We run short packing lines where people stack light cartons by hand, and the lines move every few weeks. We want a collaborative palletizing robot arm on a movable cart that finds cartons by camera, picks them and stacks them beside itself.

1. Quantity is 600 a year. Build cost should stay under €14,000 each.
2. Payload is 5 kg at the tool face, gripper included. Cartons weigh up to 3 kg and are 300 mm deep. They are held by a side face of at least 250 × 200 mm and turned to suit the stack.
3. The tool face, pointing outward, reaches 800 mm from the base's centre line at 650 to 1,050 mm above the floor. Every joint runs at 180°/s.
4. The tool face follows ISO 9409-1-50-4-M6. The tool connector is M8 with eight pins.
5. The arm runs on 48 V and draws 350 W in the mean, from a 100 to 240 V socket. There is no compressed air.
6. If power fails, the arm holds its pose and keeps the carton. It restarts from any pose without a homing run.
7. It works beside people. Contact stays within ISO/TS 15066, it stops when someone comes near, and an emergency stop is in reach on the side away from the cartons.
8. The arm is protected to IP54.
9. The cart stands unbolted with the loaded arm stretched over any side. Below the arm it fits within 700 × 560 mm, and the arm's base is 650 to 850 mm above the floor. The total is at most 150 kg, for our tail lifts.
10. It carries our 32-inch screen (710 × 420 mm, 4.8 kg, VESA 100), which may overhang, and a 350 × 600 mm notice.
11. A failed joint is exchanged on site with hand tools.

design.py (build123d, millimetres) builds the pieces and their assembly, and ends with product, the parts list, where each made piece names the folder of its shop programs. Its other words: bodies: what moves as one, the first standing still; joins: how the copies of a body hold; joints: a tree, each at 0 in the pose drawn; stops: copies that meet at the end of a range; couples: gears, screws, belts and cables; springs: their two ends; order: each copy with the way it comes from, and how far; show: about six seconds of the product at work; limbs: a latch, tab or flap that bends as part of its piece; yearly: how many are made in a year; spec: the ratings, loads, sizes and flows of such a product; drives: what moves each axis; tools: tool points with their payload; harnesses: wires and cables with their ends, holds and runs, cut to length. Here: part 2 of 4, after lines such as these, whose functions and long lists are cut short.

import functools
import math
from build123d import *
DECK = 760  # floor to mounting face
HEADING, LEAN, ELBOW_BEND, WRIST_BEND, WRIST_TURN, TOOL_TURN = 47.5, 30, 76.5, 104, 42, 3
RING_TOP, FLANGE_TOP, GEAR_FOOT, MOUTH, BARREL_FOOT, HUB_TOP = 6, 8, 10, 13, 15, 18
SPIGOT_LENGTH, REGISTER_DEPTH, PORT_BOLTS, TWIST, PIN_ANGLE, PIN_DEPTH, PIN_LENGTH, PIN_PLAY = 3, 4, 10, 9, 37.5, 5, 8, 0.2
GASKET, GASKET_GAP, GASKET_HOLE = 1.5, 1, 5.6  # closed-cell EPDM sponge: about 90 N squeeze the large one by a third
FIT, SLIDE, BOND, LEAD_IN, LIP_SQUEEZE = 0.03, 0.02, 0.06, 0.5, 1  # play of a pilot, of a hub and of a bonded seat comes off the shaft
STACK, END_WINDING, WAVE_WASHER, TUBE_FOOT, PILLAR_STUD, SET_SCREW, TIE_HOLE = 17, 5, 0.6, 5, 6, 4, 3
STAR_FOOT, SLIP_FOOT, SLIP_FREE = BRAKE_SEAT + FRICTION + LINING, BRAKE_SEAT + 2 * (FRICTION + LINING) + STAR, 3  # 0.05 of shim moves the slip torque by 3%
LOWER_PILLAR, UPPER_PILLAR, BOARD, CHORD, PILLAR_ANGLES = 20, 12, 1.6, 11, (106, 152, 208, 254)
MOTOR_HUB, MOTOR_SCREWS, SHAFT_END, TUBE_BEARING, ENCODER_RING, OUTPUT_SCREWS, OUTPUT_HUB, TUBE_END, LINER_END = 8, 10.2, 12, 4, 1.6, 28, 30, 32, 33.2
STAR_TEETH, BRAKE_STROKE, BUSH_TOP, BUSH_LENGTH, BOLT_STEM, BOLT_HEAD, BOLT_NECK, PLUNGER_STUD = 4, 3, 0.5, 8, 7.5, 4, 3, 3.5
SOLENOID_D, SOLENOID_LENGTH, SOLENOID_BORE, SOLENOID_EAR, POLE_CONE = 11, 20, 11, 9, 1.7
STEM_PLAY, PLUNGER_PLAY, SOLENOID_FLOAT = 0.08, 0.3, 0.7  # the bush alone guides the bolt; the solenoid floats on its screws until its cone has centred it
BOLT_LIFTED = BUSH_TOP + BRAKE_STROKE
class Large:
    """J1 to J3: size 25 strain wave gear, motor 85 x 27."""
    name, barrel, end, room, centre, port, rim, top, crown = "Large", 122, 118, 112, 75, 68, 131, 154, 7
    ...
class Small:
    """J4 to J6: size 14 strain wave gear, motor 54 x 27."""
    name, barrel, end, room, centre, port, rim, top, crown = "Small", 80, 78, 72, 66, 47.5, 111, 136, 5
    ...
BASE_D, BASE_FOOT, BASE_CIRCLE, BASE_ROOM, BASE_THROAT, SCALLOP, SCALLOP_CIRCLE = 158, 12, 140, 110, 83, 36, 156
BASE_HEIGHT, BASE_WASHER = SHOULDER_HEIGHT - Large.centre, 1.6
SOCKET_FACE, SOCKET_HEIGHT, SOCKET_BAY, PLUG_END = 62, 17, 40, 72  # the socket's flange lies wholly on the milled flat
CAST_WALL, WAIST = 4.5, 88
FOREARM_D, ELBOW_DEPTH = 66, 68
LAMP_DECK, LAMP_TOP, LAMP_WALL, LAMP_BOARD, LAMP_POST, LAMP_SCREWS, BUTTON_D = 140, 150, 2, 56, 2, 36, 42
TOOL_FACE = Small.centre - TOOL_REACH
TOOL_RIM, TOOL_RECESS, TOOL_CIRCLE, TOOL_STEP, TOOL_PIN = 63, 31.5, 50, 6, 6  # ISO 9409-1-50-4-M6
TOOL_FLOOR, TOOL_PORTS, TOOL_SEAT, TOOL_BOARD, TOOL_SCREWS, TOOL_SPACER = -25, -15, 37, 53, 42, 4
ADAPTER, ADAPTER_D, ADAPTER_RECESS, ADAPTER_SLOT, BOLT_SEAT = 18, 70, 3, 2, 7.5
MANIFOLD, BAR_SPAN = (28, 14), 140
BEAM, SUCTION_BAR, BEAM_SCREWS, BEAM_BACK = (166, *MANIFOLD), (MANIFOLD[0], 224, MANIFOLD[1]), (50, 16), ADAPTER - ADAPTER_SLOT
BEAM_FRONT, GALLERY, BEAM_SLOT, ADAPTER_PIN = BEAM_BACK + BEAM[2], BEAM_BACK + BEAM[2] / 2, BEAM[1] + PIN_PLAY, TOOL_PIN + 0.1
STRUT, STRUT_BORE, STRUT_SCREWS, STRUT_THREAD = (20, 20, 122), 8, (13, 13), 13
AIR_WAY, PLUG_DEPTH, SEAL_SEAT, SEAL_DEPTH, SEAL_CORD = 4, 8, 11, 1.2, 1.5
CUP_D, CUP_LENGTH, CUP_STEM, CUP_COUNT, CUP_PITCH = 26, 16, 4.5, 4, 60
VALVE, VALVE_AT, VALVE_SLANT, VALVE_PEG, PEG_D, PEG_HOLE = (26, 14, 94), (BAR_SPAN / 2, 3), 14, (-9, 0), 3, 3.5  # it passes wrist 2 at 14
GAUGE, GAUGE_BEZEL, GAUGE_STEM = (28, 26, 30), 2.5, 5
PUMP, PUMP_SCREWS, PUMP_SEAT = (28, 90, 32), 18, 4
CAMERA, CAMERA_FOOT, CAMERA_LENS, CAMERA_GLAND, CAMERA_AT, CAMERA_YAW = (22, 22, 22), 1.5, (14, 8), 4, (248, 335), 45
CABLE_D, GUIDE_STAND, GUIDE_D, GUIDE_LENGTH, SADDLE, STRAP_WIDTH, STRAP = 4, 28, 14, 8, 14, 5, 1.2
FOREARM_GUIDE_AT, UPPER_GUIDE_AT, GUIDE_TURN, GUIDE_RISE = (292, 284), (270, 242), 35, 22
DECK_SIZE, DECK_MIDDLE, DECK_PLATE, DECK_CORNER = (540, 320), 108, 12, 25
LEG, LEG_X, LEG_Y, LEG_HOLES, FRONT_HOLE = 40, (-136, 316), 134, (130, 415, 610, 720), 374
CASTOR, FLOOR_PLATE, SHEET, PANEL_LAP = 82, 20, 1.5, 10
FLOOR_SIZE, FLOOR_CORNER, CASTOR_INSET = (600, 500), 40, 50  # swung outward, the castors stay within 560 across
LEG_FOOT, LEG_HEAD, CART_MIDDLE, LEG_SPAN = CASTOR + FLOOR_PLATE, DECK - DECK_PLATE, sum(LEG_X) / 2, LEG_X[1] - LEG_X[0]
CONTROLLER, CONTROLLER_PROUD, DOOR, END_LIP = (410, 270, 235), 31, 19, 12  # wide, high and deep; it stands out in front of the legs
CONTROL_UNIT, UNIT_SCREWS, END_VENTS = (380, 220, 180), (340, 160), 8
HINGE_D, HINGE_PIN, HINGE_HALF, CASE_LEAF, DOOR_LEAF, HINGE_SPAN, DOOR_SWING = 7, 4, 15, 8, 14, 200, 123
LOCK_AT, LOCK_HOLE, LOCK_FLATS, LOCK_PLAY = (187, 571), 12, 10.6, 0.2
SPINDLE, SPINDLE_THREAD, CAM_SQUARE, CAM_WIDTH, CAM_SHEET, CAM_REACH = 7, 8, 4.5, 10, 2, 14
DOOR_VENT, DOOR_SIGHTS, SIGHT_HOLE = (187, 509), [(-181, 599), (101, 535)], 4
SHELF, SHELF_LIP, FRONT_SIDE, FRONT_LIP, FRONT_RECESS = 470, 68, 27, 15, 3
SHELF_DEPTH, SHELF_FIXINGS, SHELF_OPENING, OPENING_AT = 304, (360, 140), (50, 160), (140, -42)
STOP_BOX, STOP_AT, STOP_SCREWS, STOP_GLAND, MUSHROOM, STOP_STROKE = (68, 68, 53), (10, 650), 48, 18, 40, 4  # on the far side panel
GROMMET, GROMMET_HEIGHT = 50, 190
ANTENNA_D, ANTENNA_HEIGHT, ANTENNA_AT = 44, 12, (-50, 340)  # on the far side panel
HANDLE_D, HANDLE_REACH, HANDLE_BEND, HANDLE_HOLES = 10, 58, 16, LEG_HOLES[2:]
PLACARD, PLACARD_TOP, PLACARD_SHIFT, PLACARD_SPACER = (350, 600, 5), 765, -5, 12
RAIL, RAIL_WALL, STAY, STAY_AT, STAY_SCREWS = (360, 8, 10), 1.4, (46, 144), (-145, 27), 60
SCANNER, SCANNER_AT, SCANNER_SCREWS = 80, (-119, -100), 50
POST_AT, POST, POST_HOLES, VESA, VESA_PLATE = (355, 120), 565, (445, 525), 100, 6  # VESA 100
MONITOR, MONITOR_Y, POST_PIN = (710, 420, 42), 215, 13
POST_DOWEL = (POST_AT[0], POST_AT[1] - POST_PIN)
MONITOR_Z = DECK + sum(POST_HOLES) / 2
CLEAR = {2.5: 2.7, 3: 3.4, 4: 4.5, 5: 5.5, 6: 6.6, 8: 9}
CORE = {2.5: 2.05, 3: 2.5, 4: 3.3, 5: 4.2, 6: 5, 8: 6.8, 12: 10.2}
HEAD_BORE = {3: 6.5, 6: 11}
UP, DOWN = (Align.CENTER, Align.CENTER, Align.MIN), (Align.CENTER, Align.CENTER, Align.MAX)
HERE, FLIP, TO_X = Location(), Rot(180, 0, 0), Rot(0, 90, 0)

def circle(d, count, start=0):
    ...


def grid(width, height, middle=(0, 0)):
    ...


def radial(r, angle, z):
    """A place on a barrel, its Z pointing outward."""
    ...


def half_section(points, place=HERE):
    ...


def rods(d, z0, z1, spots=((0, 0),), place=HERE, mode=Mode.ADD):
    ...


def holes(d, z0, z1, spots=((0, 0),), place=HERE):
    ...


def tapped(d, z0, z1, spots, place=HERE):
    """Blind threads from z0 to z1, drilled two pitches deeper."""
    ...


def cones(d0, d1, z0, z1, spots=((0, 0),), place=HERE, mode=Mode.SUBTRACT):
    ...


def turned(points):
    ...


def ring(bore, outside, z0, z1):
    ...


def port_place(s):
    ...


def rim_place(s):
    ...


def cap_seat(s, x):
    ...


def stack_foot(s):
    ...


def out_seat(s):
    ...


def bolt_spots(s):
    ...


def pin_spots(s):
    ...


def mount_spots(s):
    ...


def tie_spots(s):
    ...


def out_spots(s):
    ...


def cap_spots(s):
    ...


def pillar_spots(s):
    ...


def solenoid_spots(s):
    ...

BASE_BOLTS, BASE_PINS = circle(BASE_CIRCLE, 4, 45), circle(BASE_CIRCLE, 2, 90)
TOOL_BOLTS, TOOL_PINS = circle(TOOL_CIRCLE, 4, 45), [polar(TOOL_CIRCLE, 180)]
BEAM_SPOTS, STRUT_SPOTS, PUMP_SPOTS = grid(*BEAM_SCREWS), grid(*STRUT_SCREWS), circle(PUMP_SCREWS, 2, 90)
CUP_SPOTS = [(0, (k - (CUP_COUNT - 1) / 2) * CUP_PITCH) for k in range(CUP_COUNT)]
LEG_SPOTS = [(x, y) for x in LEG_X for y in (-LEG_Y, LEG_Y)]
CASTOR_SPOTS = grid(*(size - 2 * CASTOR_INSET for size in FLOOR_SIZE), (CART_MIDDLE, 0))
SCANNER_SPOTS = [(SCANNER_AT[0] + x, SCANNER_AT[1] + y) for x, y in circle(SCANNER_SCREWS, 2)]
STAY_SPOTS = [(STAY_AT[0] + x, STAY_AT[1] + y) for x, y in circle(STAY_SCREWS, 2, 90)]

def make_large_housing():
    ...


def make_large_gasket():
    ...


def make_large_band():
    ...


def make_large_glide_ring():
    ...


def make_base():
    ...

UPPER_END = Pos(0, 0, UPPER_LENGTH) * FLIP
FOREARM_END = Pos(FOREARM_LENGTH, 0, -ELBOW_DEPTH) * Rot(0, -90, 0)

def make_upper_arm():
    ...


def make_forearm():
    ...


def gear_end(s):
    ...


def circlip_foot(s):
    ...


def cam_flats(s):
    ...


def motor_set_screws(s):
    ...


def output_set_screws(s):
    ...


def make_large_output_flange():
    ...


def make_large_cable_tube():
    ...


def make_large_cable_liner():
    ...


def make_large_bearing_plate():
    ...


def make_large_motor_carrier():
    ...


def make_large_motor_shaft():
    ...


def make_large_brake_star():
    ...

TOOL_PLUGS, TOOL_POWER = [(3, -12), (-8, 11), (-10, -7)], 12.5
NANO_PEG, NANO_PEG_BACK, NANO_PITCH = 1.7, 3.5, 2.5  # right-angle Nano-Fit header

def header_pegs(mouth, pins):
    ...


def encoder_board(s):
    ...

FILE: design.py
def make_large_encoder_board():
    return encoder_board(Large)


def make_small_encoder_board():
    return encoder_board(Small)


def make_tool_board():
    with BuildPart() as piece:
        rods(TOOL_BOARD, 0, BOARD)
        holes(CLEAR[2.5], 0, BOARD, circle(TOOL_SCREWS, 2))
        holes(TIE_HOLE, 0, BOARD, circle(Small.bundle + TIE_HOLE, 2))
        holes(NANO_PEG, 0, BOARD, header_pegs((-TOOL_POWER, 0), 2), Rot(0, 0, -90))
    return piece.part


def make_lamp_board():
    with BuildPart() as piece:
        rods(LAMP_BOARD, 0, BOARD)
        holes(2.4, 0, BOARD, circle(LAMP_SCREWS, 2))
    return piece.part


# ---------------------------------------------------------------- bought units of the joints
def roller_race(s, side):
    """The vee of the crossed rollers, on the outer (1) or inner (-1) ring."""
    r, z = s.race / 2 + 0.025 * side, (GEAR_FOOT + 1 + s.seal_width + s.race_top) / 2
    return [(r, z - 3), (r + 3, z), (r, z + 3), (r, s.race_top)]


def outer_race(s):
    foot = GEAR_FOOT + 1
    return turned([(s.gear / 2, s.race_top), (s.gear / 2, MOUTH + 3), (s.gear_neck / 2, MOUTH + 1), (s.gear_neck / 2, foot, LEAD_IN), (s.seal / 2, foot),
                   (s.seal / 2, foot + s.seal_width), (s.race / 2 + 0.025, foot + s.seal_width), *roller_race(s, 1)])


def inner_race(s):
    with BuildPart() as piece:
        revolve(half_section([(s.hub_pilot / 2, s.race_top), (s.hub_pilot / 2, GEAR_FOOT, LEAD_IN), (s.race / 2 - 0.025, GEAR_FOOT), *roller_race(s, -1)]), Axis.Z)
        holes(s.out, GEAR_FOOT, GEAR_FOOT + 12, out_spots(s))
    return piece.part


def circular_spline(s):
    r, pilot = s.teeth / 2 + 0.1, (s.gear_pilot - FIT) / 2
    with BuildPart() as piece:
        revolve(half_section([(s.race / 2 + 1, s.race_top), (s.gear / 2, s.race_top), (s.gear / 2, s.flange_foot), (s.gear_flange / 2, s.flange_foot),
                              (s.gear_flange / 2, s.gear_top), (pilot, s.gear_top), (pilot, gear_end(s), LEAD_IN), (r, gear_end(s)), (r, s.flange_foot),
                              (s.race / 2 + 1, s.flange_foot)]), Axis.Z)
        holes(s.mount, s.flange_foot, s.gear_top, mount_spots(s))
        holes(CLEAR[3], s.flange_foot, s.gear_top, tie_spots(s))
    return piece.part


def flexspline(s):
    """Its boss holds the lip seal that shuts the grease off from the hollow shaft."""
    r, z, seat = s.teeth / 2, s.race_top, s.nose_seal / 2
    return turned([(seat, z), (seat + 4, z), (seat + 4, z + 1), (r, z + 1, 0.5), (r, gear_end(s)), (r - 0.6, gear_end(s)), (r - 0.6, z + 1.6), (seat + 4, z + 1.6),
                   (seat + 4, z + 4), (seat, z + 4)])


def wave_generator(s):
    r = s.teeth / 2 - 0.65
    balls = [ring(1.62 * r, 1.88 * r, z - 1, z + 1) for z in (s.cam_foot, s.cam_top)]
    with BuildPart() as piece:
        rods(2 * r, s.cam_foot, s.cam_top)
        add(balls, mode=Mode.SUBTRACT)
        with BuildSketch():
            Circle((s.journal - 1) / 2)
            Rectangle(cam_flats(s) + BOND, s.journal, mode=Mode.INTERSECT)
        extrude(amount=s.cam_top, mode=Mode.SUBTRACT)
    return piece.part


def lip_seal(bore, outside, z, width):
    r0, r1 = bore / 2, outside / 2
    return turned([(r0 + 0.5, z), (r1, z), (r1, z + width), (r1 - 1, z + width), (r1 - 1, z + 1), (r0 + 1.3, z + 1), (r0 + 0.9, z + width), (r0, z + width),
                   (r0, z + width - 1)])


def stator(s):
    r0, r1, z0, z1 = s.stator_bore / 2, (s.stator - BOND) / 2, stack_foot(s), stack_foot(s) + STACK
    coil = [(r0, 0), (r0 + 0.5, 0), (r0 + 0.5, END_WINDING, 1), (r1 - 1.5, END_WINDING, 0.5), (r1 - 1.5, 0), (r1, 0)]
    return turned([(r, z0 - z, *c) for r, z, *c in coil] + [(r, z1 + z, *c) for r, z, *c in reversed(coil)])


def rotor(s):
    return ring(s.rotor_bore, s.stator_bore - 1, stack_foot(s), stack_foot(s) + STACK)


def motor_bearing(s):
    return s.journal, s.inner_ring, s.bearing, s.bearing_width


def tube_bearing(s):
    return s.tube_end, s.tube_end + 1.6, s.tail, TUBE_BEARING


def bearing_inner(bore, land, outside, width):
    r, z = land / 2, width / 2
    return turned([(bore / 2, 0, 0.3), (r, 0), (r, z - 1), (r - 0.5, z - 1), (r - 0.5, z + 1), (r, z + 1), (r, width), (bore / 2, width, 0.3)])


def bearing_outer(bore, land, outside, width):
    """Outer ring with its shields and the row of balls."""
    r, z, face = land / 2 + 0.05, width / 2, 0.3 * land + 0.2 * outside
    return turned([(face, 0), (outside / 2, 0, 0.3), (outside / 2, width, 0.3), (face, width), (r, width - 0.5), (r, z + 0.99), (r - 0.5, z + 0.99),
                   (r - 0.5, z - 0.99), (r, z - 0.99), (r, 0.5)])


def brake_bush(s):
    r, foot = s.bush / 2 + 0.008, BUSH_TOP - BUSH_LENGTH
    return turned([(s.stem / 2, foot), (r, foot, LEAD_IN), (r, BUSH_TOP), (s.stem / 2, BUSH_TOP, LEAD_IN)])


def circlip(s):
    with BuildPart() as piece:
        rods(s.tail + 4.5, circlip_foot(s), circlip_foot(s) + s.circlip)
        holes(s.groove, 0, s.top)
        with Locations((s.tail / 2, 0)):
            Box(s.tail / 2, 2, s.top, align=UP, mode=Mode.SUBTRACT)
    return piece.part


def make_solenoid():
    with BuildPart() as piece:
        with BuildSketch(Plane.XY.offset(LOWER_PILLAR)):
            SlotCenterToCenter(2 * SOLENOID_EAR, 7, rotation=90)
        extrude(amount=BOARD)
        rods(SOLENOID_D, LOWER_PILLAR, LOWER_PILLAR + SOLENOID_LENGTH)
        seat = LOWER_PILLAR + SOLENOID_BORE
        holes(4 + PLUNGER_PLAY, LOWER_PILLAR, seat - POLE_CONE)
        cones(4, 2, seat - POLE_CONE, seat)
        holes(2 + PLUNGER_PLAY, LOWER_PILLAR, LOWER_PILLAR + SOLENOID_LENGTH)
        holes(2.5 + SOLENOID_FLOAT, 0, 2 * LOWER_PILLAR, circle(2 * SOLENOID_EAR, 2, 90))
    return piece.part


PLUNGER_FOOT = BOLT_LIFTED + BOLT_HEAD + BOLT_NECK


def make_brake_pin():
    """The solenoid's plunger, drawn up, with a stud for the bolt. With the cap off, a pull at its knob frees the joint without power."""
    stud, seat, knob = PLUNGER_FOOT - PLUNGER_STUD, LOWER_PILLAR + SOLENOID_BORE, LOWER_PILLAR + SOLENOID_LENGTH + BRAKE_STROKE + 1
    return turned([(0, stud), (1.25, stud, 0.3), (1.25, PLUNGER_FOOT), (2, PLUNGER_FOOT), (2, seat - POLE_CONE), (1, seat), (1, knob), (2, knob), (3.5, knob + 2),
                   (3.5, knob + 3.5, 0.5), (0, knob + 3.5)])


def make_base_socket():
    with BuildPart() as piece:
        with BuildSketch():
            RegularPolygon(12.5, 6, major_radius=False, rotation=30)
        extrude(amount=5)
        rods(20, -12, 0)
        rods(23, 5, 20)
        holes(17, 8, 20)
    return piece.part


def make_base_plug():
    return turned([(0, 8), (8.45, 8), (8.45, 20), (11.5, 20), (11.5, 9), (14, 9, 1), (14, 30, 1), (12, 30), (12, 56), (9, 64), (9, PLUG_END, 1), (0, PLUG_END)])


def make_tool_socket():
    with BuildPart() as piece:
        with BuildSketch():
            RegularPolygon(5, 6, major_radius=False)
        extrude(amount=4)
        rods(8, -9, 0)
        holes(6, -2, 4)
    return piece.part


TOOL_PLUG_ARM, TOOL_PLUG_REACH = Pos(0, 0, 19) * TO_X, 26


def make_tool_plug():
    with BuildPart() as piece:
        revolve(half_section([(0, -2), (3, -2), (3, 4), (5, 4, 0.5), (5, 12), (4.5, 12), (4.5, 24, 1), (0, 24)]), Axis.Z)
        rods(7.5, 0, TOOL_PLUG_REACH, place=TOOL_PLUG_ARM)
    return piece.part


def make_tool_button():
    return turned([(0, -9), (6, -9), (6, 0), (7.5, 0), (7.5, 3, 1), (4.5, 3), (4.5, 2), (4, 2), (4, 3.5, 0.4), (0, 3.5)])


# ---------------------------------------------------------------- standard parts
def screw(d, length, head, key):
    """Shank with a head of that outline and a hexagon socket."""
    top = head[-1][1]
    with BuildPart() as piece:
        revolve(half_section([(0, -length), (d / 2, -length, 0.1 * d), *head, (0, top)]), Axis.Z)
        with BuildSketch(Plane.XY.offset(top)):
            RegularPolygon(key / 2, 6, major_radius=False)
        extrude(amount=-0.4 * d, mode=Mode.SUBTRACT)
    return piece.part


def cap_screw(d, length):
    head, key = {2.5: (4.5, 2), 3: (5.5, 2.5), 4: (7, 3), 5: (8.5, 4), 6: (10, 5), 8: (13, 6)}[d]
    return screw(d, length, [(d / 2, 0), (head / 2, 0), (head / 2, d, 0.08 * d)], key)


def button_screw(length):
    return screw(5, length, [(2.5, 0), (4.75, 0), (4.75, 0.4), (4.3, 1.1), (1.9, 2.75)], 3)


def hex_bolt(d, length):
    """With a captive washer, which bridges the keyhole's slot and passes its eye."""
    across, high, washer, thick = {3: (5.5, 2, 6, 0.5), 5: (8, 3.5, 9, 1)}[d]
    with BuildPart() as piece:
        rods(washer, 0, thick)
        with BuildSketch(Plane.XY.offset(thick)):
            RegularPolygon(across / 2, 6, major_radius=False)
        extrude(amount=high)
        revolve(half_section([(0, -length), (d / 2, -length, 0.12 * d), (d / 2, 0), (0, 0)]), Axis.Z)
    return piece.part


def pillar(length):
    with BuildPart() as piece:
        with BuildSketch():
            RegularPolygon(2.25, 6, major_radius=False)
        extrude(amount=length)
        rods(2.5, -PILLAR_STUD, 0)
        holes(2.5, length, length - PILLAR_STUD)
    return piece.part


def dowel(d, length):
    return turned([(0, 0), (d / 2 + 0.005, 0, 0.1 * d), (d / 2 + 0.005, length, 0.1 * d), (0, length)])


# ---------------------------------------------------------------- gripper
BEAM_HALVES = [HERE, Rot(0, 0, 180)]
BEAM_SEATS, PUMP_PORT = [half * Pos(BAR_SPAN / 2, 0, -BEAM_FRONT) for half in BEAM_HALVES], Pos(0, 0, -BEAM_FRONT)
BEAM_MOUTHS = [half * radial(BEAM[0] / 2, 0, -GALLERY) for half in BEAM_HALVES]
# The ports in the beam's flanks: X runs outward along the beam, Y toward the wrist
VALVE_PORT, GAUGE_PORT = (half * Pos(BAR_SPAN / 2, -BEAM[1] / 2, -GALLERY) * Rot(90, 0, 0) for half in BEAM_HALVES)
BAR_MOUTHS = [radial(SUCTION_BAR[1] / 2, angle, -MANIFOLD[1] / 2) for angle in (90, 270)]
ADAPTER_PROFILE = [(0, -ADAPTER), (ADAPTER_D / 2, -ADAPTER, LEAD_IN), (ADAPTER_D / 2, 0, LEAD_IN), (0, 0)]


def make_tool_adapter():
    """It is centred on the tool flange's rim and clocked by its dowel; the beam lies in the slot across its front."""
    with BuildPart() as piece:
        revolve(half_section(ADAPTER_PROFILE), Axis.Z)
        holes(TOOL_RIM, 0, -ADAPTER_RECESS)
        cones(TOOL_RIM, TOOL_RIM + 2 * LEAD_IN, -LEAD_IN, 0)
        with Locations((0, 0, -BEAM_BACK)):
            Box(ADAPTER_D + 2, BEAM_SLOT, ADAPTER_SLOT, align=DOWN, mode=Mode.SUBTRACT)
        holes(CLEAR[6], 0, -ADAPTER, TOOL_BOLTS)
        holes(HEAD_BORE[6], -ADAPTER, -BOLT_SEAT, TOOL_BOLTS)
        holes(ADAPTER_PIN, 0, -ADAPTER_RECESS - PIN_DEPTH, TOOL_PINS)
        holes(4, -ADAPTER_RECESS, -BEAM_BACK, BEAM_SPOTS)
    return piece.part


def manifold_section():
    with BuildSketch() as section:
        RectangleRounded(*MANIFOLD, 1)
        Circle(CORE[6] / 2, mode=Mode.SUBTRACT)
    return section.sketch


def make_gripper_beam():
    """Its bore, plugged at both mouths, joins pump, valve and gauge to both struts."""
    section = Pos(0, 0, -GALLERY) * (Plane.YZ * manifold_section())
    with BuildPart() as piece:
        extrude(section, BEAM[0] / 2, both=True)
        holes(CLEAR[4], -BEAM_BACK, -BEAM_FRONT, BEAM_SPOTS)
        holes(CLEAR[3], -BEAM_BACK, -BEAM_FRONT, PUMP_SPOTS)
        holes(HEAD_BORE[3], -BEAM_BACK, -BEAM_BACK - PUMP_SEAT, PUMP_SPOTS)
        for seat in (*BEAM_SEATS, PUMP_PORT):
            holes(AIR_WAY, 0, BEAM[2] / 2, place=seat)
            holes(SEAL_SEAT, 0, SEAL_DEPTH, place=seat)
        for seat, mouth in zip(BEAM_SEATS, BEAM_MOUTHS):
            holes(6, 0, -PLUG_DEPTH, place=mouth)
            holes(CLEAR[4], 0, BEAM[2], STRUT_SPOTS, seat)
        for port in (VALVE_PORT, GAUGE_PORT):
            holes(CORE[5], 0, -BEAM[1] / 2, place=port)
            holes(5, 0, -PLUG_DEPTH, place=port)
        holes(PEG_D, 0, -PEG_HOLE, [VALVE_PEG], VALVE_PORT)
    return piece.part


def strut_section():
    """An extrusion with the vacuum's bore between four screw channels."""
    with BuildSketch() as section:
        RectangleRounded(*STRUT[:2], 2)
        Circle(STRUT_BORE / 2, mode=Mode.SUBTRACT)
        with Locations(STRUT_SPOTS):
            Circle(CORE[4] / 2, mode=Mode.SUBTRACT)
    return section.sketch


def make_gripper_strut():
    with BuildPart() as piece:
        extrude(strut_section(), STRUT[2])
        holes(4, 0, STRUT_THREAD, STRUT_SPOTS)
        holes(4, STRUT[2], STRUT[2] - STRUT_THREAD, STRUT_SPOTS)
    return piece.part


def make_suction_bar():
    front = -SUCTION_BAR[2]
    section = Pos(0, 0, front / 2) * (Plane.XZ * manifold_section())
    with BuildPart() as piece:
        extrude(section, SUCTION_BAR[1] / 2, both=True)
        for mouth in BAR_MOUTHS:
            holes(6, 0, -PLUG_DEPTH, place=mouth)
        holes(AIR_WAY, 0, front / 2)
        holes(SEAL_SEAT, 0, -SEAL_DEPTH)
        holes(CLEAR[4], 0, front, STRUT_SPOTS)
        holes(5, front, front / 2, CUP_SPOTS)
    return piece.part


def make_suction_cup():
    """Bellows cup on an M5 stem; the valve in the stem shuts if the cup peels, so that the others keep their vacuum."""
    r, tip = CUP_D / 2, -CUP_LENGTH
    return turned([(1, CUP_STEM), (2.5, CUP_STEM), (2.5, 0), (4.5, 0), (4.5, tip + 12), (r - 0.5, tip + 9), (r - 0.5, tip + 8), (r - 4, tip + 4.5), (r, tip + 0.6), (r, tip),
                   (r - 1, tip), (r - 5.5, tip + 4.5), (r - 2.5, tip + 8.3), (1, tip + 12)])


VALVE_MIDDLE, PUMP_LEAD = -(BEAM[1] + VALVE[1]) / 2, -BEAM_FRONT - 6
VALVE_CABLE = Pos(VALVE_AT[0], VALVE_MIDDLE, VALVE_AT[1] - VALVE[2] / 2) * FLIP
VALVE_SOCKET, PUMP_CABLE = Pos(VALVE_AT[0] - VALVE[0] / 2, VALVE_MIDDLE, PUMP_LEAD) * TO_X * FLIP, Pos(PUMP[0] / 2, VALVE_MIDDLE, PUMP_LEAD) * TO_X


def make_release_valve():
    """A slim unit that lies on the beam's flank; it lets go of the load by taking air in at its slanted end."""
    height, width, length = VALVE
    with BuildPart() as piece:
        with BuildSketch(Plane.XZ.offset(BEAM[1] / 2)) as side:
            with Locations(VALVE_AT):
                Polygon((-height / 2, -length / 2), (height / 2, -length / 2), (height / 2, length / 2), (-height / 2, length / 2 - VALVE_SLANT), align=None)
            fillet(side.vertices(), 3)
        extrude(amount=width)
        holes(2, -GALLERY, length, [(VALVE_AT[0], VALVE_MIDDLE)])
        holes(5, 0, -5, place=VALVE_SOCKET)
        holes(5.2, 0, width, place=VALVE_PORT)
        rods(PEG_D - 0.1, 0, 1 - PEG_HOLE, [VALVE_PEG], VALVE_PORT)
    return piece.part


def make_hollow_screw():
    """It holds the valve, and joins it to the beam's bore."""
    length = VALVE[1] + 6
    shank = button_screw(length)
    with BuildPart() as piece:
        add(shank)
        holes(2.5, -length, -4)
        holes(2, -3, 3, place=Pos(0, 0, -VALVE[1] / 2) * Rot(90, 0, 0))
    return piece.part


GAUGE_FACE, DIAL = Pos(0, GAUGE[2] / 2, GAUGE[1] / 2) * Rot(-90, 0, 0), [size - 2 * GAUGE_BEZEL + 2 for size in GAUGE[:2]]
DIAL_FACE = GAUGE_FACE * Pos(0, 0, -1)


def make_gauge_case():
    with BuildPart() as piece:
        with BuildSketch(Plane(GAUGE_FACE)):
            RectangleRounded(*GAUGE[:2], 2)
        extrude(amount=-GAUGE[2])
        with Locations(GAUGE_FACE):
            Box(*(size - 2 for size in DIAL), 2, align=DOWN, mode=Mode.SUBTRACT)
        with Locations(DIAL_FACE):
            Box(*DIAL, 2, align=DOWN, mode=Mode.SUBTRACT)
        rods(5, -GAUGE_STEM, 0)
        holes(2, -GAUGE_STEM, GAUGE[1] / 2)
    return piece.part


def make_gauge_dial():
    with BuildPart() as piece:
        with Locations(DIAL_FACE):
            Box(*DIAL, 2, align=DOWN)
        with BuildSketch(Plane(DIAL_FACE)):
            with PolarLocations(8, 11, -135, 270, endpoint=True):
                Rectangle(2, 0.4)
            SlotCenterPoint((0, 2), (0, 5.5), 1)
        extrude(amount=-0.3, mode=Mode.SUBTRACT)
    return piece.part


def make_port_seal():
    with BuildPart() as piece:
        Torus((SEAL_SEAT - SEAL_CORD) / 2, SEAL_CORD / 2)
    return piece.part


def make_vacuum_pump():
    """Its motor lies between two diaphragm heads; it draws through its foot and blows out at its front."""
    with BuildPart() as piece:
        with BuildSketch():
            SlotOverall(PUMP[1], PUMP[0], rotation=90)
        extrude(amount=-PUMP[2])
        fillet(piece.edges().filter_by(Plane.XY), 2)
        holes(3, 0, -8, PUMP_SPOTS)
        holes(3, 0, -PUMP[2])
    return piece.part


# ---------------------------------------------------------------- camera and cable guides; X points away from the link, Z along it
CAMERA_AXIS = Pos(Small.end / 2 + CAMERA_FOOT + CAMERA[0] / 2, 0) * Rot(CAMERA_YAW, 0, 0)
CAMERA_CABLE = CAMERA_AXIS * Pos(0, 0, -CAMERA[2] / 2 - CAMERA_GLAND) * FLIP
GUIDE_EYE = Pos(GUIDE_STAND, 0) * Rot(-90 - GUIDE_TURN, GUIDE_RISE, 0)


def make_camera():
    """Its curved foot sticks under the neck of wrist 1."""
    front = CAMERA[2] / 2 + CAMERA_LENS[1]
    with BuildPart() as piece:
        with Locations(CAMERA_AXIS):
            Box(*CAMERA)
        fillet(piece.edges(), 3)
        rods(CAMERA_LENS[0], 0, front, place=CAMERA_AXIS)
        holes(CAMERA_LENS[0] - 3, front - 1.5, front, place=CAMERA_AXIS)
        rods(CABLE_D + 3, -CAMERA_GLAND, 0, place=CAMERA_CABLE)
        rods(16, -2, CAMERA_FOOT + 1, place=radial(Small.end / 2, 0, 0))
        holes(Small.end, -CAMERA[2], CAMERA[2])
    return piece.part


def saddle_seat(tube):
    """How far from a link's axis the two edges of a guide's saddle stand on it."""
    return math.sqrt(tube ** 2 - SADDLE ** 2) / 2


def make_cable_guide():
    """A saddle that the strap passes through, a stalk, and a bell-mouthed clip that snaps shut on the cable."""
    end, grip, mouth = GUIDE_LENGTH / 2, CABLE_D / 2 - 0.05, CABLE_D
    bore = GUIDE_EYE * turned([(0, -end), (mouth, -end), (grip, -end / 2), (grip, end / 2), (mouth, end), (0, end)])
    with BuildPart() as piece:
        rods(GUIDE_D, -end, end, place=GUIDE_EYE)
        fillet(piece.edges().filter_by(GeomType.CIRCLE), 1.5)
        rods(7, 0, GUIDE_STAND - 2, place=TO_X)
        Box(5, SADDLE, 2 * STRAP_WIDTH, align=(Align.MIN, Align.CENTER, Align.CENTER))
        add(bore, mode=Mode.SUBTRACT)
        link = [(-saddle_seat(FOREARM_D), 0)]
        holes(FOREARM_D, -SADDLE, SADDLE, link)
        holes(FOREARM_D + 2 * STRAP, -STRAP_WIDTH / 2, STRAP_WIDTH / 2, link)
    return piece.part


def strap(tube):
    """Wound once round the link; its tail laps over its start."""
    with BuildPart() as piece:
        for r, start, sweep_angle in ((tube / 2, 270, 350), (tube / 2 + STRAP, 250, 60)):
            with BuildSketch(Plane.XZ.rotated((0, 0, start))):
                with Locations((r + STRAP / 2, 0)):
                    Rectangle(STRAP, STRAP_WIDTH)
            revolve(axis=Axis.Z, revolution_arc=sweep_angle)
    return piece.part


# ---------------------------------------------------------------- cart
USB_DEPTH = 6.6


def usb_socket(place):
    """The mouth of a USB-C receptacle."""
    with BuildSketch(Plane(place)) as mouth:
        SlotOverall(8.4, 2.6, rotation=90)
    return mouth.sketch


def make_deck():
    with BuildPart() as piece:
        with BuildSketch():
            with Locations((DECK_MIDDLE, 0)):
                RectangleRounded(*DECK_SIZE, DECK_CORNER)
        extrude(amount=DECK_PLATE)
        holes(8, 0, DECK_PLATE, BASE_BOLTS + BASE_PINS)
        holes(CLEAR[8], 0, DECK_PLATE, LEG_SPOTS + [POST_AT])
        cones(CLEAR[8], 18, DECK_PLATE - 4.5, DECK_PLATE, LEG_SPOTS)
        holes(CLEAR[5], 0, DECK_PLATE, SCANNER_SPOTS)
        holes(6, 0, DECK_PLATE, [POST_DOWEL])
        holes(5, 0, DECK_PLATE, STAY_SPOTS)
    return piece.part


def make_floor_plate():
    with BuildPart() as piece:
        with BuildSketch():
            with Locations((CART_MIDDLE, 0)):
                RectangleRounded(*FLOOR_SIZE, FLOOR_CORNER)
        extrude(amount=FLOOR_PLATE)
        holes(CLEAR[8], 0, FLOOR_PLATE, LEG_SPOTS)
        holes(12, 0, FLOOR_PLATE, CASTOR_SPOTS)
    return piece.part


def leg_section():
    """Closed 40 x 40 extrusion: four cells round a core for M8, and a groove down each face."""
    with BuildSketch() as section:
        RectangleRounded(LEG, LEG, 4)
        with GridLocations(22, 22, 2, 2):
            RectangleRounded(12, 12, 2, mode=Mode.SUBTRACT)
        with PolarLocations(LEG / 2, 4):
            Rectangle(2, 3, mode=Mode.SUBTRACT)
        Circle(CORE[8] / 2, mode=Mode.SUBTRACT)
    return section.sketch


LEG_THREAD = 22


def leg_threads(handle):
    rows = [radial(LEG / 2, angle, z - LEG_FOOT) for z in PANEL_HOLES for angle in range(0, 360, 90) if not (handle and z in HANDLE_HOLES and angle % 180)]
    return rows + [radial(LEG / 2, angle, FRONT_HOLE - LEG_FOOT) for angle in (0, 180)]


def leg(handle):
    with BuildPart() as piece:
        length = LEG_HEAD - LEG_FOOT
        extrude(leg_section(), length)
        holes(8, 0, LEG_THREAD)
        holes(8, length, length - LEG_THREAD)
        for place in leg_threads(handle):
            holes(CORE[5], 0, -LEG / 2 + 2.5, place=place)
            holes(5, 0, -13, place=place)
        if handle:
            for z in HANDLE_HOLES:
                holes(CLEAR[5], 0, -LEG, place=radial(LEG / 2, 90, z - LEG_FOOT))
    return piece.part


def make_leg():
    return leg(handle=False)


def make_handle_leg():
    return leg(handle=True)


def make_monitor_post():
    with BuildPart() as piece:
        extrude(leg_section(), POST)
        holes(8, 0, LEG_THREAD)
        holes(6.05, 0, 12, [(0, -POST_PIN)])
        for z in POST_HOLES:
            holes(CLEAR[5], 0, -LEG, place=radial(LEG / 2, 0, z))
    return piece.part


def make_post_cap():
    with BuildPart() as piece:
        with BuildSketch():
            RectangleRounded(LEG, LEG, 4)
        extrude(amount=3)
        fillet(piece.edges().group_by(Axis.Z)[-1], 1.5)
        rods(CORE[8] + 0.1, -10, 0)
    return piece.part


# Upright sheets: X runs across, Y is the height above the floor, Z looks outward
FRONT = Pos(CART_MIDDLE, -LEG_Y - LEG / 2, 0) * Rot(90, 0, 0)
BACK = Pos(CART_MIDDLE, LEG_Y + LEG / 2, 0) * Rot(90, 180, 0)
LEFT = Pos(LEG_X[0] - LEG / 2, 0, 0) * Rot(90, -90, 0)
RIGHT = Pos(LEG_X[1] + LEG / 2, 0, 0) * Rot(90, 90, 0)
SCREEN = Pos(POST_AT[0] - LEG / 2, MONITOR_Y, MONITOR_Z) * Rot(90, -90, 0)
MONITOR_BACK = SCREEN * Pos(0, 0, VESA_PLATE)
VESA_SPOTS = [(x, y) for x in (-VESA / 2, VESA / 2) for y in (-VESA / 2, VESA / 2)]
MONITOR_SOCKET = Pos(62, -100, 0) * FLIP
POST_SPOTS = [(MONITOR_Y - POST_AT[1], DECK + z - MONITOR_Z) for z in POST_HOLES]
TIE_MOUNT, POST_BACK = 5, Pos(POST_AT[0] + LEG / 2, POST_AT[1]) * Rot(90, 90, 0)
# What each tie mount sticks on, and where
TIE_MOUNTS = [("Side panel-2", RIGHT * Pos(80, 415, SHEET)), ("Side panel-2", RIGHT * Pos(-110, 330, SHEET)), ("Monitor post-1", POST_BACK * Pos(0, 1040)),
              ("Deck-1", Pos(111, -40, DECK) * Rot(0, 0, 115)), ("Deck-1", Pos(309, -22, DECK) * Rot(0, 0, 90)),
              ("Side panel-2", RIGHT * Pos(STOP_AT[0], 450, SHEET)), ("Floor plate-1", Pos(368, 170, LEG_FOOT) * Rot(0, 0, 180))]
STOP, ANTENNA = RIGHT * Pos(*STOP_AT, SHEET), RIGHT * Pos(*ANTENNA_AT, SHEET)
PANEL_HOLES = (LEG_HOLES[0], LEG_HOLES[1], LEG_HOLES[3])


def panel_spots(span, heights):
    return [(x, z) for z in heights for x in (-span / 2, span / 2)]


def panel(span, top, heights, vents=0, grommet=False):
    with BuildPart() as piece:
        with BuildSketch():
            with Locations((0, LEG_FOOT + 2)):
                RectangleRounded(span + 2 * PANEL_LAP, top - LEG_FOOT - 4, 3, align=(Align.CENTER, Align.MIN))
            if vents:
                with Locations((0, LEG_HOLES[2]), (0, LEG_HOLES[0] + 90)):
                    with GridLocations(20, 0, vents, 1):
                        SlotOverall(100, 6, rotation=90, mode=Mode.SUBTRACT)
            if grommet:
                with Locations((0, GROMMET_HEIGHT)):
                    Circle(GROMMET / 2, mode=Mode.SUBTRACT)
                with Locations(STOP_AT):
                    with PolarLocations(STOP_SCREWS / 2, 2):
                        Circle(CLEAR[4] / 2, mode=Mode.SUBTRACT)
        extrude(amount=SHEET)
        holes(CLEAR[5], 0, SHEET, panel_spots(span, heights))
    return piece.part


def make_side_panel():
    return panel(2 * LEG_Y, LEG_HEAD, PANEL_HOLES, grommet=True)


def make_grommet():
    r = GROMMET / 2
    return turned([(r - 5, -3, 1), (r + 3, -3, 2), (r + 3, 0), (r, 0), (r, SHEET), (r + 4, SHEET), (r + 4, SHEET + 3, 1), (r - 5, SHEET + 3, 1)])


def make_back_panel():
    return panel(LEG_SPAN, LEG_HEAD, PANEL_HOLES, vents=10)


BAY_WIDTH, PAN_RELIEF, PAN_HOLE = LEG_SPAN - LEG, 2 * SHEET + 0.5, 6
DOOR_HOLES = DOOR_SIGHTS + [(DOOR_VENT[0] + x, DOOR_VENT[1] + y) for x, y in circle(16, 6, 30)]
SHELF_HOLES = grid(*SHELF_FIXINGS, (0, OPENING_AT[1]))
FRONT_HOLES, FRONT_HEIGHT, FRONT_MIDDLE = (LEG_HOLES[0], FRONT_HOLE), SHELF - SHELF_LIP - LEG_FOOT - 4, (SHELF - SHELF_LIP + LEG_FOOT) / 2
CASE_MIDDLE, CASE_FRONT, CASE_BACK, CASE_DEPTH = SHELF + CONTROLLER[1] / 2, CONTROLLER_PROUD - DOOR, CONTROLLER_PROUD - CONTROLLER[2], CONTROLLER[2] - DOOR
END_SIZE = (CASE_DEPTH - SHEET, CONTROLLER[1] - 2 * SHEET)
ON_SHELF, SHELL = Pos(CART_MIDDLE, 0, SHELF), FRONT * Pos(0, CASE_MIDDLE, CASE_BACK) * Rot(0, 180, 0)

CASE_ENDS = [FRONT * Pos(side * CONTROLLER[0] / 2, CASE_MIDDLE, CASE_FRONT - END_SIZE[0] / 2) * Rot(0, 90 * side, 0) for side in (-1, 1)]
SHELL_FLOOR = SHELL.inverse() * ON_SHELF
UNIT_SPOTS = grid(*UNIT_SCREWS, (0, (CONTROL_UNIT[1] - CONTROLLER[1]) / 2))
HINGE_OFF = HINGE_D / 2 + 0.5  # the axis lies so far beside and behind the case's front edge
HINGES = [FRONT * Pos(-CONTROLLER[0] / 2 - HINGE_OFF, CASE_MIDDLE + side * HINGE_SPAN / 2, CASE_FRONT - HINGE_OFF) * Rot(-90, 0, 0) for side in (-1, 1)]
# The control unit's sockets look down through the shelf
UNIT_SOCKETS = {name: Pos(OPENING_AT[0] + x, y, SHEET) * FLIP
                for name, x, y in (("mains", 0, -100), ("scanner", 0, -66), ("stop", -12, -38), ("antenna", 12, -38), ("robot", 0, -4), ("monitor", 0, 27))}


def channel(plane, width, depth):
    """Section of a sheet with two flanges, bent at a radius of one thickness."""
    with BuildSketch(plane) as section:
        RectangleRounded(width, 2 * depth, 2 * SHEET, align=(Align.CENTER, Align.MAX))
        with Locations((0, -SHEET)):
            RectangleRounded(width - 2 * SHEET, 2 * depth, SHEET, align=(Align.CENTER, Align.MAX), mode=Mode.SUBTRACT)
        Rectangle(width, depth, align=(Align.CENTER, Align.MAX), mode=Mode.INTERSECT)
    return section.sketch


def pan(middle, width, height, side, lip):
    """A sheet with four flanges, relieved at the corners."""
    extrude(channel(Plane(middle, (1, 0, 0), (0, -1, 0)), width, side), height / 2 - PAN_RELIEF, both=True)
    extrude(channel(Plane(middle, (0, 1, 0), (1, 0, 0)), height, lip), width / 2 - PAN_RELIEF, both=True)


def lock_section(play=0):
    """The double D of a cam lock's barrel."""
    with BuildSketch() as section:
        Circle((LOCK_HOLE + play) / 2)
        Rectangle(LOCK_FLATS + play, 2 * LOCK_HOLE, mode=Mode.INTERSECT)
    return section.sketch


def make_front_panel():
    """A pan that is set back between the legs and screwed to them from inside."""
    with BuildPart() as piece:
        pan((0, FRONT_MIDDLE, -FRONT_RECESS), BAY_WIDTH, FRONT_HEIGHT, FRONT_SIDE, FRONT_LIP)
        holes(PAN_HOLE, -LEG_SPAN, LEG_SPAN, [(LEG / 2, z) for z in FRONT_HOLES], TO_X)
    return piece.part


def cable_opening():
    """The opening for the control unit's plugs, and the four holes for its bolts."""
    with BuildSketch() as opening:
        with Locations(OPENING_AT):
            RectangleRounded(*SHELF_OPENING, 10)
        with Locations(SHELF_HOLES):
            Circle(CLEAR[6] / 2)
    return opening.sketch


def make_controller_shell():
    """Back, roof and floor of the controller's case."""
    with BuildPart() as piece:
        extrude(channel(Plane.YZ, CONTROLLER[1], CASE_DEPTH), CONTROLLER[0] / 2, both=True)
        holes(CLEAR[6], 0, -SHEET, UNIT_SPOTS)
        extrude(SHELL_FLOOR * cable_opening(), SHEET, mode=Mode.SUBTRACT)
    return piece.part


def end_vents():
    with BuildSketch() as slots:
        with GridLocations(16, 0, END_VENTS, 1):
            SlotOverall(140, 4, rotation=90)
    return slots.sketch


def make_controller_end():
    """Spot welded into the shell; the door shuts on its front flange."""
    slots = end_vents()
    with BuildPart() as piece:
        pan((0, 0, 0), *END_SIZE, END_LIP, END_LIP)
        extrude(slots, -SHEET, mode=Mode.SUBTRACT)
    return piece.part


def make_controller_door():
    lock = Pos(*LOCK_AT) * lock_section(LOCK_PLAY)
    with BuildPart() as piece:
        pan((0, CASE_MIDDLE, CONTROLLER_PROUD), *CONTROLLER[:2], DOOR, DOOR)
        extrude(lock, CONTROLLER_PROUD, mode=Mode.SUBTRACT)
        holes(SIGHT_HOLE, 0, CONTROLLER_PROUD, DOOR_HOLES)
    return piece.part


def hinge_half(side):
    """A weld-on flag hinge: the case's half (-1) carries the pin, the door's half (1) drops over it."""
    leaf = CASE_LEAF if side < 0 else DOOR_LEAF
    with BuildPart() as piece:
        rods(HINGE_D, 0, side * HINGE_HALF)
        with Locations((HINGE_OFF - SHEET / 2, -side * leaf / 2, side * HINGE_HALF / 2)):
            Box(SHEET, leaf, HINGE_HALF)
        if side < 0:
            revolve(half_section([(0, 0), (HINGE_PIN / 2 - 0.1, 0), (HINGE_PIN / 2 - 0.1, HINGE_HALF - 3, LEAD_IN), (0, HINGE_HALF - 3)]), Axis.Z)
        else:
            holes(HINGE_PIN, 0, HINGE_HALF - 2)
    return piece.part


def make_control_unit():
    width, height, depth = CONTROL_UNIT
    with BuildPart() as piece:
        with Locations((0, -LEG_Y - LEG / 2 - CASE_BACK - SHEET, SHEET)):
            Box(width, depth, height, align=(Align.CENTER, Align.MAX, Align.MIN))
        fillet(piece.edges().filter_by(Axis.X), 3)
        holes(6, SHEET, SHEET + 12, SHELF_HOLES)
        holes(6, -SHEET, -SHEET - 12, UNIT_SPOTS, SHELL_FLOOR.inverse())
        for name, d in (("robot", 23), ("stop", 8), ("scanner", 12), ("antenna", 9)):
            holes(d, 0, -12, place=UNIT_SOCKETS[name])
            rods(d - 4, -1, -12, place=UNIT_SOCKETS[name])
        extrude(usb_socket(UNIT_SOCKETS["monitor"]), -USB_DEPTH, mode=Mode.SUBTRACT)
        with Locations(UNIT_SOCKETS["mains"]):
            Box(17, 25, 17, align=DOWN, mode=Mode.SUBTRACT)  # IEC 60320 C14
            with Locations((2, 0, -1), (-2, -7, -1), (-2, 7, -1)):
                Box(4, 2, 16, align=DOWN)
        for angle in (0, 180):
            holes(110, 0, -3, place=Pos(0, OPENING_AT[1]) * radial(width / 2, angle, CONTROLLER[1] / 2))  # the grilles of its fan
    return piece.part


LOCK_SEAT, LOCK_TOP, CAM_TOP = CONTROLLER_PROUD - 2, CONTROLLER_PROUD + 3, CASE_FRONT - SHEET - 0.1
LOCK = FRONT * Pos(*LOCK_AT)


def lock_lug(r, z0, z1, angle):
    """The spindle's lug, or the wider recess in which it makes its quarter turn."""
    with BuildPart() as lug:
        revolve(half_section([(2, z0), (r, z0), (r, z1), (2, z1)]), Axis.Z, angle)
    return lug.part


def make_lock_sleeve():
    barrel, recess = Pos(0, 0, CONTROLLER_PROUD) * lock_section(), lock_lug(4.5, LOCK_SEAT - 4.1, LOCK_SEAT, 180)
    with BuildPart() as piece:
        extrude(barrel, CAM_TOP + 0.05 - CONTROLLER_PROUD)
        revolve(half_section([(0, CONTROLLER_PROUD), (10, CONTROLLER_PROUD), (10, LOCK_TOP, 1), (0, LOCK_TOP)]), Axis.Z)
        holes(SPINDLE, 0, LOCK_TOP)
        holes(9, LOCK_SEAT, LOCK_TOP)
        add(recess, mode=Mode.SUBTRACT)
    return piece.part


def make_lock_spindle():
    r, foot = SPINDLE / 2 - 0.05, CAM_TOP - CAM_SHEET + 0.2
    shank, lug = screw(2 * r, LOCK_SEAT - CAM_TOP, [(r, 0), (4.45, 0), (4.45, LOCK_TOP - LOCK_SEAT, 0.4)], 4), lock_lug(4.4, LOCK_SEAT - 4, LOCK_SEAT, 90)
    with BuildPart() as piece:
        with Locations((0, 0, LOCK_SEAT)):
            add(shank)
        add(lug)
        with Locations((0, 0, foot)):
            Box(CAM_SQUARE, CAM_SQUARE, 2 * CAM_SHEET, align=UP)
        holes(3, foot, CAM_TOP + SPINDLE_THREAD)
    return piece.part


def make_lock_cam():
    """It turns in behind the front flange of the case's end."""
    with BuildPart() as piece:
        with BuildSketch(Plane.XY.offset(CAM_TOP)):
            SlotCenterPoint(((CAM_REACH - CAM_WIDTH / 2) / 2, 0), (0, 0), CAM_WIDTH)
            Rectangle(CAM_SQUARE + 0.05, CAM_SQUARE + 0.05, mode=Mode.SUBTRACT)
        extrude(amount=-CAM_SHEET)
    return piece.part


def make_lock_nut():
    with BuildPart() as piece:
        with BuildSketch():
            RegularPolygon(9, 6, major_radius=False)
            Circle(LOCK_HOLE / 2, mode=Mode.SUBTRACT)
        extrude(amount=6)
    return piece.part


STOP_OUTLET, STOP_COLLAR = radial(STOP_BOX[1] / 2 + STOP_GLAND, 270, 16), STOP_BOX[2] + 10


def make_stop_box():
    with BuildPart() as piece:
        Box(*STOP_BOX, align=UP)
        fillet(piece.edges().filter_by(Axis.Z), 6)
        fillet(piece.edges().group_by(Axis.Z)[-1], 2)
        rods(29, STOP_BOX[2], STOP_COLLAR)
        rods(18, -STOP_GLAND, 0, place=STOP_OUTLET)
        holes(18, STOP_COLLAR, STOP_BOX[2] - 5)
        holes(22, STOP_BOX[2] - 5, STOP_BOX[2] - 8 - STOP_STROKE)
        holes(4, 0, 8, circle(STOP_SCREWS, 2))
    return piece.part


def make_stop_button():
    foot, head = STOP_BOX[2] - 8, STOP_COLLAR + STOP_STROKE + 1
    return turned([(0, foot), (10.9, foot), (10.9, foot + 3), (8.9, foot + 3), (8.9, head), (MUSHROOM / 2, head, 1), (MUSHROOM / 2, head + 13, 4), (0, head + 15)])


def make_shelf():
    """Carries the controller, which is screwed to it from below; the cables come up through the opening."""
    with BuildPart() as piece:
        pan((0, 0, 0), BAY_WIDTH, SHELF_DEPTH, SHELF_LIP, SHELF_LIP)
        holes(PAN_HOLE, -LEG_SPAN, LEG_SPAN, [(SHELF - LEG_HOLES[1], y) for y in (-LEG_Y, LEG_Y)], TO_X)
        extrude(cable_opening(), -SHEET, mode=Mode.SUBTRACT)
    return piece.part


def make_handle():
    with BuildPart() as piece:
        span = HANDLE_HOLES[1] - HANDLE_HOLES[0]
        with BuildLine() as path:
            FilletPolyline((0, 0, 0), (0, 0, HANDLE_REACH), (0, span, HANDLE_REACH), (0, span, 0), radius=HANDLE_BEND)
        with BuildSketch():
            Circle(HANDLE_D / 2)
        sweep(path=path.line)
        tapped(5, 0, 12, [(0, 0), (0, span)])
    return piece.part


def make_placard():
    with BuildPart() as piece:
        with BuildSketch():
            with Locations((-PLACARD_SHIFT, PLACARD_TOP)):
                RectangleRounded(*PLACARD[:2], 3, align=(Align.CENTER, Align.MAX))
        extrude(amount=PLACARD[2])
        holes(CLEAR[5], 0, PLACARD[2], panel_spots(2 * LEG_Y, PANEL_HOLES[1:]))
    return piece.part


def make_placard_rail():
    """A channel over the placard's top edge."""
    with BuildPart() as piece:
        Box(*RAIL, align=UP)
        with Locations((0, 0, RAIL_WALL)):
            Box(RAIL[0], RAIL[1] - 2 * RAIL_WALL, RAIL[2], align=UP, mode=Mode.SUBTRACT)
    return piece.part


def make_placard_stay():
    """Lies on the deck and backs the placard's top edge."""
    with BuildPart() as piece:
        with BuildSketch():
            with Locations(STAY_AT):
                RectangleRounded(*STAY, 3)
        extrude(amount=SHEET)
        holes(CLEAR[5], 0, SHEET, STAY_SPOTS)
    return piece.part


def make_monitor_plate():
    with BuildPart() as piece:
        with BuildSketch():
            with Locations((-VESA / 2 - 12, 0)):
                RectangleRounded(POST_SPOTS[0][0] + LEG / 2 + VESA / 2 + 12, VESA + 24, 6, align=(Align.MIN, Align.CENTER))
        extrude(amount=VESA_PLATE)
        holes(5, 0, VESA_PLATE, VESA_SPOTS + POST_SPOTS)
    return piece.part


def make_monitor():
    width, height, depth = MONITOR
    with BuildPart() as piece:
        Box(0.6 * width, 0.6 * height, depth - 16, align=UP)
        with BuildSketch(Plane.XY.offset(depth)):
            RectangleRounded(width, height, 6)
        extrude(amount=-16)
        with Locations((0, 4, depth)):
            Box(width - 18, height - 26, 1.5, align=DOWN, mode=Mode.SUBTRACT)
        holes(4, 0, 10, VESA_SPOTS)
        extrude(usb_socket(MONITOR_SOCKET), -USB_DEPTH, mode=Mode.SUBTRACT)
    return piece.part


SCANNER_BODY, SCANNER_TOP = 48, 95


def make_scanner():
    with BuildPart() as piece:
        Box(SCANNER, SCANNER, SCANNER_BODY, align=UP)
        fillet(piece.edges().filter_by(Axis.Z), 6)
        with Locations((-SCANNER / 2, 0, 20)):
            Box(2, 56, 12, mode=Mode.SUBTRACT)
        with Locations((0, -SCANNER / 2, 24)):
            Box(40, 1, 18, mode=Mode.SUBTRACT)
        holes(5, 0, 10, circle(SCANNER_SCREWS, 2))
    return piece.part


def make_scanner_head():
    with BuildPart() as piece:
        with BuildSketch(Plane.XY.offset(SCANNER_BODY)):
            RectangleRounded(SCANNER, SCANNER, 6)
        extrude(amount=10)
        revolve(half_section([(0, SCANNER_BODY + 10), (24, SCANNER_BODY + 10), (31, SCANNER_TOP - 8), (33, SCANNER_TOP - 8), (33, SCANNER_TOP, 2), (0, SCANNER_TOP)]), Axis.Z)
    return piece.part


def make_antenna():
    with BuildPart() as piece:
        rods(ANTENNA_D, 0, ANTENNA_HEIGHT)
        fillet(piece.edges().sort_by(Axis.Z)[-1], 3)
    return piece.part


def make_tie_mount():
    with BuildPart() as piece:
        Box(25, 25, 1.5, align=UP)
        Box(8, 12, TIE_MOUNT, align=UP)
        with Locations((0, 0, 1.5)):
            Box(8, 6, 2, align=UP, mode=Mode.SUBTRACT)
    return piece.part


def make_mouse():
    with BuildPart() as piece:
        for z, length, width in ((0, 104, 62), (12, 108, 66), (26, 84, 54), (35, 34, 22)):
            with BuildSketch(Plane.XY.offset(z)):
                Ellipse(length / 2, width / 2)
        loft()
        with Locations((4, 0, 22)):
            Box(60, 1, 20, align=(Align.MIN, Align.CENTER, Align.MIN), mode=Mode.SUBTRACT)  # the seams round its two keys
            Box(1, 70, 20, align=UP, mode=Mode.SUBTRACT)
        rods(20, -3.5, 3.5, place=Pos(28, 0, 25) * Rot(90, 0, 0))
    return piece.part


def make_castor():
    with BuildPart() as piece:
        revolve(half_section([(0, 0), (26, 0), (26, 10), (10, 14), (10, 30), (30, 30), (36, CASTOR - 8), (36, CASTOR), (6, CASTOR), (6, CASTOR + 16), (0, CASTOR + 16)]), Axis.Z)
        with Locations((42, 0, 24)):
            Box(46, 36, 44, align=UP)
        rods(50, -13, 13, place=Pos(52, 0, 28) * Rot(90, 0, 0))
    return piece.part


def spin(angle):
    return Rot(0, 0, angle)


BASE = Pos(0, 0, DECK)
OUT1 = BASE * Pos(0, 0, BASE_HEIGHT)
CASE1 = OUT1 * spin(HEADING)
OUT2 = CASE1 * port_place(Large)
CASE2 = OUT2 * spin(180 - LEAN)
UPPER = CASE2 * port_place(Large)
CASE3 = UPPER * UPPER_END * port_place(Large).inverse()
OUT3 = CASE3 * spin(180 - ELBOW_BEND)
CASE4 = OUT3 * FOREARM_END * port_place(Small).inverse()
OUT4 = CASE4 * spin(180 - WRIST_BEND)
CASE5 = OUT4 * port_place(Small).inverse()
OUT5 = CASE5 * spin(180 - WRIST_TURN)
CASE6 = OUT5 * port_place(Small).inverse()
OUT6 = CASE6 * spin(-TOOL_TURN)
GRIPPER = OUT6 * Pos(0, 0, TOOL_FACE + ADAPTER_RECESS)
SEATS = [GRIPPER * seat for seat in BEAM_SEATS]
BARS = [seat * Pos(0, 0, -STRUT[2]) for seat in SEATS]
MOUTHS = [GRIPPER * mouth for mouth in BEAM_MOUTHS] + [bar * mouth for bar in BARS for mouth in BAR_MOUTHS]
PORT_SEALS = [place * Pos(0, 0, SEAL_DEPTH / 2) for place in (GRIPPER * PUMP_PORT, *SEATS, *(bar * FLIP for bar in BARS))]
CASES, OUTS, SIZES = [CASE1, CASE2, CASE3, CASE4, CASE5, CASE6], [OUT1, OUT2, OUT3, OUT4, OUT5, OUT6], [Large] * 3 + [Small] * 3
BACKS = [case * Pos(0, 0, s.back) for case, s in zip(CASES, SIZES)]
BRAKES = [back * Pos(s.brake_pin, 0, 0) for back, s in zip(BACKS, SIZES)]
SEAMS = {Large: [OUT1, OUT2, OUT3, UPPER, UPPER * UPPER_END], Small: [OUT4, OUT5, OUT6, OUT3 * FOREARM_END]}
BASE_SOCKET = BASE * radial(SOCKET_FACE, 0, SOCKET_HEIGHT)
ALONG_FOREARM = OUT3 * Pos(0, 0, -ELBOW_DEPTH) * TO_X
FOREARM_STRAP, UPPER_STRAP, CAMERA_SEAT = (link * Pos(0, 0, z) * spin(angle) for link, (angle, z) in
                                           ((ALONG_FOREARM, FOREARM_GUIDE_AT), (UPPER, UPPER_GUIDE_AT), (ALONG_FOREARM, CAMERA_AT)))
GUIDES = [FOREARM_STRAP * Pos(saddle_seat(FOREARM_D), 0), UPPER_STRAP * Pos(saddle_seat(WAIST), 0)]


def at(spots, z, turn=HERE):
    return [Pos(x, y, z) * turn for x, y in spots]


def each(frames, part, *places):
    return [frame * place * part for frame in frames for place in places or [HERE]]


CAP_SCREWS = [case * Pos(x, y, cap_seat(s, x)) for case, s in zip(CASES, SIZES) for x, y in cap_spots(s)]
LOWER_PILLARS = [back * place for back, s in zip(BACKS, SIZES) for place in at(pillar_spots(s) + solenoid_spots(s), 0)]
UPPER_PILLARS = [back * place for back, s in zip(BACKS, SIZES) for place in at(pillar_spots(s), LOWER_PILLAR + BOARD)]
SET_SCREWS = [[back * place for place in motor_set_screws(s)] + [out * Pos(0, 0, s.back) * place for place in output_set_screws(s)] for back, out, s in zip(BACKS, OUTS, SIZES)]
SHELF_SCREWS = [Pos(*spot) * radial(LEG / 2 + SHEET, angle, LEG_HOLES[1]) for spot, angle in zip(LEG_SPOTS, (0, 0, 180, 180))]
FRONT_SCREWS = [Pos(*spot) * radial(LEG / 2 + SHEET, angle, z) for spot, angle in zip(LEG_SPOTS[::2], (0, 180)) for z in FRONT_HOLES]
PANEL_SCREWS = {"Side panel-1": [LEFT * p for p in at(panel_spots(2 * LEG_Y, PANEL_HOLES[:1]), SHEET)],
                "Side panel-2": [RIGHT * p for p in at(panel_spots(2 * LEG_Y, PANEL_HOLES), SHEET)],
                "Back panel-1": [BACK * p for p in at(panel_spots(LEG_SPAN, PANEL_HOLES), SHEET)]}
PLACARD_POSTS = [LEFT * p for p in at(panel_spots(2 * LEG_Y, PANEL_HOLES[1:]), SHEET)]

if __name__ == "__main__":
    assembly = Compound(children=[
        BASE * make_base(),  # Base-1
        *each([BASE], ring(8.4, 16, 0, BASE_WASHER), *at(BASE_BOLTS, BASE_FOOT)),  # Base washer
        *each([BASE], cap_screw(8, 25), *at(BASE_BOLTS, BASE_FOOT + BASE_WASHER)),  # Base bolt
        *each([BASE], dowel(8, 16), *at(BASE_PINS, -10)),  # Base dowel
        BASE_SOCKET * make_base_socket(),  # Base socket-1
        BASE_SOCKET * make_base_plug(),  # Base plug-1
        UPPER * make_upper_arm(),  # Upper arm-1
        OUT3 * make_forearm(),  # Forearm-1
        *each(CASES[:3], make_large_housing()),  # Large housing
        *each(CASES[:3], make_large_gasket(), rim_place(Large) * Pos(0, 0, (GASKET_GAP - GASKET) / 2)),  # Large gasket
        *each(SEAMS[Large], make_large_band()),  # Large band
        *each(SEAMS[Large], make_large_glide_ring()),  # Large glide ring
        *each(SEAMS[Large], hex_bolt(Large.bolt, Large.bolt_length), *at(bolt_spots(Large), FLANGE_TOP)),  # Large port bolt
        *each(SEAMS[Large], dowel(Large.pin, PIN_LENGTH), *at(pin_spots(Large), -PIN_DEPTH)),  # Large locating pin
        *each(OUTS[:3], make_large_output_flange()),  # Large output flange
        *each(OUTS[:3], cap_screw(Large.out, Large.out_length), *at(out_spots(Large), out_seat(Large), FLIP)),  # Large output screw
        *each(OUTS[:3], make_large_cable_tube()),  # Large cable tube
        *each(OUTS[:3], make_large_cable_liner()),  # Large cable liner
        *each(OUTS[:3], inner_race(Large)),  # Large crossed roller inner
        *each(CASES[:3], outer_race(Large)),  # Large crossed roller outer
        *each(CASES[:3], lip_seal(Large.race - LIP_SQUEEZE, Large.seal, GEAR_FOOT + 1, Large.seal_width)),  # Large output seal
        *each(OUTS[:3], flexspline(Large)),  # Large flexspline
        *each(OUTS[:3], lip_seal(Large.nose - LIP_SQUEEZE / 2, Large.nose_seal, Large.race_top, Large.seal_width)),  # Large inner seal
        *each(CASES[:3], circular_spline(Large)),  # Large circular spline
        *each(CASES[:3], wave_generator(Large)),  # Large wave generator
        *each(CASES[:3], cap_screw(3, Large.tie_length), *at(tie_spots(Large), Large.flange_foot, FLIP)),  # Large cartridge screw
        *each(CASES[:3], cap_screw(Large.mount, Large.mount_length), *at(mount_spots(Large), Large.carrier_seat + Large.shoulder)),  # Large mounting screw
        *each(CASES[:3], make_large_bearing_plate()),  # Large bearing plate
        *each(CASES[:3], lip_seal(Large.track - LIP_SQUEEZE / 2, Large.shaft_seal, 0, Large.seal_width), Pos(0, 0, gear_end(Large) + 0.5 + Large.seal_width) * FLIP),  # Large shaft seal
        *each(CASES[:3], make_large_motor_carrier()),  # Large motor carrier
        *each(CASES[:3], stator(Large)),  # Large stator
        *each(CASES[:3], rotor(Large)),  # Large rotor
        *each(CASES[:3], make_large_motor_shaft()),  # Large motor shaft
        *each(CASES[:3], bearing_inner(*motor_bearing(Large)), Pos(0, 0, Large.front_bearing), Pos(0, 0, Large.rear_bearing)),  # Large bearing inner
        *each(CASES[:3], bearing_outer(*motor_bearing(Large)), Pos(0, 0, Large.front_bearing), Pos(0, 0, Large.rear_bearing)),  # Large bearing outer
        *each(CASES[:3], ring(Large.bearing - 4.4, Large.bearing - 0.4, 0, WAVE_WASHER), Pos(0, 0, Large.rear_bearing + Large.bearing_width)),  # Large wave washer
        *each(BACKS[:3], make_large_brake_star(), Pos(0, 0, STAR_FOOT)),  # Large brake star
